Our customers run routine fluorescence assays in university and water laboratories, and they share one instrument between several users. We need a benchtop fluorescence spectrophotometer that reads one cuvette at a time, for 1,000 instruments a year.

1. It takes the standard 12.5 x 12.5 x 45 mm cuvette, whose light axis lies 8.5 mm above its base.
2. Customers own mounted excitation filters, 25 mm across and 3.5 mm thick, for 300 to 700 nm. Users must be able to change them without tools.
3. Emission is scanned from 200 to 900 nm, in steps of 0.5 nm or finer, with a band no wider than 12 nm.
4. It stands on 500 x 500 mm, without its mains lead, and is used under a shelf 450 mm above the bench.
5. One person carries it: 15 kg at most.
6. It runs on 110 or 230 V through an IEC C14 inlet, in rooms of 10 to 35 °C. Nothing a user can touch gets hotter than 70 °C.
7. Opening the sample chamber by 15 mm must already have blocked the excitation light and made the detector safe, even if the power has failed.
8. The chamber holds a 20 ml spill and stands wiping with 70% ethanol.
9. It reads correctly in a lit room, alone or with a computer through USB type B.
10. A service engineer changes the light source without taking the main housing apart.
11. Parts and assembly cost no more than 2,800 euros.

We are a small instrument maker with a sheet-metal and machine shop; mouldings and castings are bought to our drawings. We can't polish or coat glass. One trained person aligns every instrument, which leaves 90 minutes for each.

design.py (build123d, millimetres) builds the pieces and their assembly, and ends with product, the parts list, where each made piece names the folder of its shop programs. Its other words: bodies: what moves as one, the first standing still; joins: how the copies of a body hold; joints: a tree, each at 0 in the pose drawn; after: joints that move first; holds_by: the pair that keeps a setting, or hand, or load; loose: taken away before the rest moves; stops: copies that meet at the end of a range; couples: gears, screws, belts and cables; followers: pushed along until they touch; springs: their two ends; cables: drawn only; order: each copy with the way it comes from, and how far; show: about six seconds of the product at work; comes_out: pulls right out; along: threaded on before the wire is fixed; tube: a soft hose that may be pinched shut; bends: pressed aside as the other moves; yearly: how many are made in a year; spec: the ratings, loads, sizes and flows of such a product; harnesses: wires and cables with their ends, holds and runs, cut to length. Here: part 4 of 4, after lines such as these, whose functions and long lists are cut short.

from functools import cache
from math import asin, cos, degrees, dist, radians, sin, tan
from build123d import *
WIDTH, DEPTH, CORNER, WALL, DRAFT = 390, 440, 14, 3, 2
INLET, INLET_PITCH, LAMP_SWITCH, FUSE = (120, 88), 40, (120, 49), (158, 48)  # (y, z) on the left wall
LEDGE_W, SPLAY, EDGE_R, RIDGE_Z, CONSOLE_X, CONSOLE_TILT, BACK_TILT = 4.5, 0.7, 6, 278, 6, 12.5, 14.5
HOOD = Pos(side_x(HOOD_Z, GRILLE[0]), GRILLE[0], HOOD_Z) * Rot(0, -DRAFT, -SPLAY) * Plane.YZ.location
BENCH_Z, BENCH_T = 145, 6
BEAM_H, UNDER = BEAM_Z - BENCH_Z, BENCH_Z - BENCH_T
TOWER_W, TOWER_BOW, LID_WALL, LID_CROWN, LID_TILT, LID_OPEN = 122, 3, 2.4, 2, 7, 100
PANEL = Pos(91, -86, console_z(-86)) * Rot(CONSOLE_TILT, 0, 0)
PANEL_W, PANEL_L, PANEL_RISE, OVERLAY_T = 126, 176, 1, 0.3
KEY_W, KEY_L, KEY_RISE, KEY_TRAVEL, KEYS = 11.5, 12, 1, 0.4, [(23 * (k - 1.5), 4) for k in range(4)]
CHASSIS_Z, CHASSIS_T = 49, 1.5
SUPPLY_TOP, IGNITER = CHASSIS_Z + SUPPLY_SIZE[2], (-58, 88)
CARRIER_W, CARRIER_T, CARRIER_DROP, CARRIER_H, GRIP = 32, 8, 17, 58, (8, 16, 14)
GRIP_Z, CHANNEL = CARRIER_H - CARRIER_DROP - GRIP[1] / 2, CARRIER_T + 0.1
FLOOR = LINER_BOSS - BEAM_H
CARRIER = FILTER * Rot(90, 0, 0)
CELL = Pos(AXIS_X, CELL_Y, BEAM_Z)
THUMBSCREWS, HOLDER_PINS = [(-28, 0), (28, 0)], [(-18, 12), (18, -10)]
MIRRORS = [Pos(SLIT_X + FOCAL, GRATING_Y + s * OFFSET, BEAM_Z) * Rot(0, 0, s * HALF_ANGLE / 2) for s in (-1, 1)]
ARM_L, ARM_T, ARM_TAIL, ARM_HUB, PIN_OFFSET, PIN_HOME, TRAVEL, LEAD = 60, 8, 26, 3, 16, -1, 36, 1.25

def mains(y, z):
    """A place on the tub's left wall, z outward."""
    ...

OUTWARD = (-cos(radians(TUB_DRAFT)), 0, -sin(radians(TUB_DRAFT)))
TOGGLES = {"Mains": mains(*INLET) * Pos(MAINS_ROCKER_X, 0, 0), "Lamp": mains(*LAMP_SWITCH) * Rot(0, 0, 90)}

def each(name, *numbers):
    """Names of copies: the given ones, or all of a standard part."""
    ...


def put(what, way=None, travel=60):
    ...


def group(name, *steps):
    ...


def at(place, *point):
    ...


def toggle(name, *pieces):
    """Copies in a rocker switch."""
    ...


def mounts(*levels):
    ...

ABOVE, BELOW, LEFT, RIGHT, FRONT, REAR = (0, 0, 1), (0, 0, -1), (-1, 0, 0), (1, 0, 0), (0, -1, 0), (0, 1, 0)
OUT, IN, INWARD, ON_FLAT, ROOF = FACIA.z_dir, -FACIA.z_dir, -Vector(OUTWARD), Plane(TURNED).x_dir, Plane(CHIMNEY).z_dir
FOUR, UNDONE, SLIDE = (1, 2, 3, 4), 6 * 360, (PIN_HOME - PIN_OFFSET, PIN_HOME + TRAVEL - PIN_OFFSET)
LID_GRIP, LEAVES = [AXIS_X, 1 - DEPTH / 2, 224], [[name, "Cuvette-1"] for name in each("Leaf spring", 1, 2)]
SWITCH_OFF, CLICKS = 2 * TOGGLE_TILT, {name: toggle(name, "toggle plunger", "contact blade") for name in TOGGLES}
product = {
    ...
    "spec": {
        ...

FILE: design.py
        "acts": [
            {"act": "mains rocker on", "joint": "mains switch", "from": SWITCH_OFF, "to": 0, "grip": "Mains rocker-1", "at": at(TOGGLES["Mains"], 0, 7, 3), "hold": "Tub-1",
             "by": ["Mains toggle spring-1", CLICKS["Mains"]], "curve": [[SWITCH_OFF, 5], [14, 4], [10, 0.8], [6, -1.9], [0, -2.5]], "source": "worked"},
            {"act": "lamp rocker on", "joint": "lamp switch", "from": SWITCH_OFF, "to": 0, "grip": "Lamp rocker-1", "at": at(mains(*LAMP_SWITCH), -9, 0, 2.8), "hold": "Tub-1",
             "by": ["Lamp toggle spring-1", CLICKS["Lamp"]], "curve": [[SWITCH_OFF, 6], [14, 5], [10, 1], [6, -2.4], [0, -3]], "source": "worked"},
            {"act": "lift the chamber lid", "joint": "lid", "from": 0, "to": LID_OPEN, "grip": "Lid-1", "at": LID_GRIP, "hold": "Tub-1", "by": ["Magnet-1", "Magnet-2", "Shutter spring-1"], "curve": [[0, 4.3], [2, 0.4], [4, 0.15], [6, 0.38], [30, 0.35], [90, 0], [LID_OPEN, -0.07]], "source": "worked"},
            {"act": "draw the filter carrier", "joint": "carrier", "from": 0, "to": 60, "grip": "Filter carrier-1", "at": at(CARRIER, 0, GRIP_Z, CARRIER_T + GRIP[2] / 2), "hold": "Tub-1", "by": [], "curve": [[0, 0.4], [60, 0.4]], "source": "worked"},
            {"act": "take the cuvette out", "joint": "cuvette", "from": 0, "to": 60, "grip": "Cuvette-1", "at": at(CELL, 0, 0, 31), "hold": "Tub-1", "by": LEAVES, "curve": [[0, 1.1], [23, 1], [26, 0.06], [60, 0.06]], "source": "worked"},
            {"act": "put the cuvette in", "joint": "cuvette", "from": 60, "to": 0, "grip": "Cuvette-1", "at": at(CELL, 0, 0, 31), "hold": "Tub-1", "by": LEAVES, "curve": [[60, -0.06], [26, -0.06], [24.5, 1.2], [23, 0.9], [0, 0.9]], "source": "worked"},
            {"act": "shut the chamber lid", "joint": "lid", "from": LID_OPEN, "to": 0, "grip": "Lid-1", "at": LID_GRIP, "hold": "Tub-1", "by": ["Magnet-1", "Magnet-2", "Shutter spring-1"], "curve": [[LID_OPEN, 0.07], [90, 0], [30, -0.35], [6, -0.38], [4, -0.15], [2, -0.4], [0, -4.3]], "source": "worked"},
            {"act": "key press", "joint": "key 2", "from": 0, "to": KEY_TRAVEL, "grip": "Key stem-2", "at": at(PANEL, *KEYS[1], PANEL_RISE + KEY_RISE), "hold": "Tub-1", "by": ["bought snap dome"], "curve": [[0, 0], [0.2, 3.3], [0.3, 2.7], [KEY_TRAVEL, 4.6]], "source": "worked"},  # through the film, which sinks with it
            {"act": "undo a thumbscrew of the holder", "joint": "thumbscrew", "from": 0, "to": UNDONE, "grip": "Thumbscrew-1", "at": at(CELL, *THUMBSCREWS[0], FLOOR + 14), "hold": "Tub-1",
             "by": [["Thumbscrew-1", "Cuvette holder-1"]], "curve": [[0, 300], [20, 3], [UNDONE, 1]], "source": "worked"},
        ],
    },
    "order": [  # earth nuts and lug screws go on for good only with the ring terminals under them
        put("Tub-1"), put("Chassis insert", ABOVE, 100),
        put(each("Foot", *FOUR), BELOW), put("Foot washer", BELOW), put("Foot screw", BELOW),
        put(["Mains inlet-1", *toggle("Mains")], OUTWARD), put("Inlet screw", OUTWARD), put("Inlet nut", INWARD, 30),
        put(["Lamp switch-1", *toggle("Lamp")], OUTWARD), put("Fuse holder-1", OUTWARD), put("Fuse nut", INWARD, 32),
        group("chassis",
              put("Chassis-1"), put("Standoff", BELOW), put(each("Earth stud", 1, 2), BELOW), put(each("Lock washer", 1, 2), ABOVE), put(each("Earth nut", 1, 2), ABOVE),
              put(each("Pillar", 1, 2, 3), ABOVE), put("Pillar screw", BELOW),
              put(["Lamp supply-1", "Power supply-1"], ABOVE, 100), put("Supply screw", BELOW), put("Main board-1", ABOVE), put("Board screw", ABOVE),
              put(mounts(CHASSIS_Z, SUPPLY_TOP), ABOVE)),
        put("@chassis", ABOVE, 100), put("Chassis screw", ABOVE, 100),
        group("monochromator",
              put("Monochromator box-1"), put(each("Slit", 1, 2), LEFT), put(["Lens barrel-1", "Detector housing-1"], LEFT), put("Slit screw", RIGHT, 20),
              put("Emission lens-1", LEFT), put("Lens ring-3", LEFT), put("Barrel ring", LEFT), put("Detector gasket-1", BELOW)),
        group("box lid", put("Box lid-1"), put("Box gasket-1", BELOW)),
        *[group(f"mirror {k}",
                put(f"Mirror plate-{k}"), put(f"Mirror-{k}", -Plane(place).x_dir), put(each("Mirror spring", 3 * k - 2, 3 * k - 1, 3 * k), Plane(place).x_dir),
                put(f"Mirror bracket-{k}", Plane(place).x_dir), put(each("Tilt screw", 3 * k - 2, 3 * k - 1, 3 * k), Plane(place).x_dir)) for k, place in enumerate(MIRRORS, 1)],
        group("pivot",
              put("Bearing housing-1"), put("Wave washer-1", ABOVE), put(["Outer ring-2", "Inner ring-2"], ABOVE), put("Bearing spacer-1", ABOVE), put(["Outer ring-1", "Inner ring-1"], ABOVE), put("Grating shaft-1", ABOVE)),
        group("arm", put("Sine arm-1"), put("Follower pin", ABOVE), put("Tail pin", BELOW)),
        group("motor", put(["Stepper motor-1", "Motor shaft-1"]), put("Lead screw-1", LEFT), put("Set screw-3", REAR)),
        group("slider", put("Slider-1"), put("Striker", RIGHT), put("Striker nut", RIGHT)),
        group("drive",
              put("Drive frame-1"), put(["Microswitch-2", "Switch plunger-2"], BELOW), put("Switch screw", BELOW), put("@slider", BELOW), put("Guide rod", LEFT, 100),
              put("@motor", RIGHT, 100), put("Motor screw", LEFT, 12), put(["Outer ring-3", "Inner ring-3"], LEFT)),
        group("rocker", put("Shutter-1"), put("Shutter rod-1", FRONT, 120)),

        group("shutter",
              put("Shutter bracket-1"), put("Stop pin", REAR), put(["Microswitch-1", "Switch plunger-1"], REAR), put("Lid switch screw", REAR),
              put("@rocker", ABOVE), put("Rod screw-1", FRONT), put("Rod screw-2", REAR), put("Shutter spring-1", FRONT, 20)),
        group("holder",
              put("Cuvette holder-1"), put("Leaf spring-1", FRONT), put(each("Leaf screw", 1, 2), FRONT), put("Leaf spring-2", LEFT), put(each("Leaf screw", 3, 4), LEFT)),
        group("condenser", put("Lens block-1"), put("Condenser lens-1", FRONT), put("Lens ring-1", FRONT)),
        group("lenses", put("Lens block-2"), put("Focusing lens-1", REAR), put("Lens ring-2", REAR), put("Beam tube-1", REAR), put("@condenser", REAR)),
        group("lamp mount",
              put("Insulator-1"), put("Lamp clamp-1", ABOVE), put("Clamp nut", BELOW), put("Lock washer-4", BELOW), put("Lug screw-1", BELOW), put("Lock nut", BELOW), put(each("Lamp spring", 1, 2, 3), ABOVE)),
        group("anode cap", put("Lamp terminal-1"), put("Lock washer-5", ABOVE), put("Lug screw-2", ABOVE)),
        group("duct", put("Lamp duct-1"), put("Thermal switch-1", RIGHT), put("Thermal switch screw", RIGHT)),
        group("fan", put("Fan bracket-1"), put(["Fan-1", "Fan rotor-1"], LEFT), put("Fan screw", RIGHT), put(each("Fan foam", 1, 2), LEFT), put("Fan foam-3", LEFT)),
        group("bench",
              put("Bench-1"), put("Holder pin", ABOVE), put("Anchor pin", BELOW), put(each("Grommet", 1, 2), ABOVE), put("Liner-1", ABOVE), put("Liner screw", ABOVE, 100), put(each("Plug", 4, 5, 6), REAR, 20),
              put(mounts(BENCH_Z), ABOVE), put(mounts(UNDER), BELOW), put("Lock washer-6", ABOVE), put("Lug screw-3", ABOVE),
              {"put": ["@monochromator"], "path": [[5, 0, 0], [0, 0, 100]]}, put("Box screw", ABOVE, 80),
              put("@pivot", BELOW), put("Pivot screw", BELOW), put("@drive", BELOW), put("Frame screw", ABOVE, 80),
              put("@arm", BELOW), put("Set screw-2", ON_FLAT, 15), put("Arm spring-1", BELOW),
              put("Grating holder-1", ABOVE), put("Set screw-1", ON_FLAT, 15), put("Grating-1", ABOVE),
              put("@mirror 1", ABOVE, 80), put("@mirror 2", ABOVE, 80), put("Mirror bracket screw", ABOVE, 80), put("@box lid", ABOVE), put("Box lid screw", ABOVE), put("Light tape-1", RIGHT),
              put("Photomultiplier-1", BELOW, 120), put("Tube socket-1", BELOW), put("Socket screw", BELOW),
              put("Filter block-1", ABOVE, 120), put("Filter block screw", BELOW), put("@shutter", ABOVE, 100), put("Shutter bracket screw", ABOVE, 100),
              put("@holder", ABOVE, 100), put("Thumbscrew", ABOVE, 100), put("@lenses", ABOVE, 100), put("Lens block screw", BELOW),
              put("Lamp bushing-1", ABOVE, 100), put("Lamp house-1", ABOVE, 100), put("House screw", BELOW), put("@lamp mount", BELOW), put("Adjusting screw", ABOVE, 170),
              put("Xenon lamp-1", ABOVE, 150), put("@anode cap", ABOVE), put("Set screw-4", RIGHT),
              put("@fan", ABOVE, 140), put("Fan bracket screw", ABOVE, 100), put("@duct", ABOVE, 140), put("Duct front-1", ABOVE, 140), put("Duct screw", ABOVE, 40)),
        put("Band-1", ABOVE), put("@bench", ABOVE, 100), put("Bench screw", ABOVE, 100), put("Baffle spacer", ABOVE), put("Baffle-1", ABOVE), put("Baffle screw", ABOVE),
        group("filter", put("Filter carrier-1"), put("Filter-1", FRONT), put("Filter ring", FRONT)),
        put("@filter", ABOVE, 80), put("Cuvette-1", ABOVE, 80),
        group("panel", put("Panel board-1"), put("Display-1", OUT), *[put([f"Key switch-{k}", f"Key stem-{k}"], OUT) for k in FOUR]),
        group("lid", put("Lid-1"), put("Lid seal-1", BELOW), put("Magnet-2", BELOW), put("Button insert", BELOW), put("Button nut", BELOW), put("Shutter button-1", BELOW)),
        group("cover",
              put("Cover-1"), put("Post insert", BELOW, 100), put("Cap insert", ABOVE), put("Panel insert", IN, 160), put("Magnet-1", ABOVE), put("Cover post", BELOW, 100),
              put(mounts(RIDGE_Z - WALL), BELOW, 170), put("Window-1", OUT), put("Overlay-1", OUT), put("@panel", IN, 160), put("Panel screw", IN, 160),
              put("Hood-1", RIGHT), put("Hood screw", -Plane(HOOD).z_dir, 14), put("Hinge bracket-1", BELOW, 130), put("Hinge screw", BELOW, 130),
              put("@lid", ABOVE), put("Hinge pin-1", LEFT, 20), put("Hinge pin-2", RIGHT, 16)),
        put("@cover", ABOVE, 220), put("Cover screw", BELOW),
        group("chimney", put("Chimney-1"), put("Earth stud-3", -ROOF), put("Lock washer-3", ROOF), put("Earth nut-3", ROOF)),
        put("@chimney", ABOVE), put("Cap post", ABOVE), put("Chimney cap-1", ABOVE), put("Cap screw", ABOVE, 80), put(each("Plug", 1, 2, 3), FRONT), put("Plug-7", LEFT),
    ],
    "show": [
        {"move": {"lid": LID_OPEN}, "seconds": 1.2},
        {"move": {"cuvette": 70}, "seconds": 0.8},
        {"move": {"cuvette": 0}, "seconds": 0.8},
        {"move": {"lid": 0}, "seconds": 1.2},
        {"move": {"key 2": KEY_TRAVEL}, "seconds": 0.2},
        {"move": {"key 2": 0}, "light": True, "seconds": 0.2},
        {"move": {"scan": 360 * SLIDE[1] / LEAD, "fan": 1800}, "light": True, "seconds": 2, "steady": True},
    ],
}
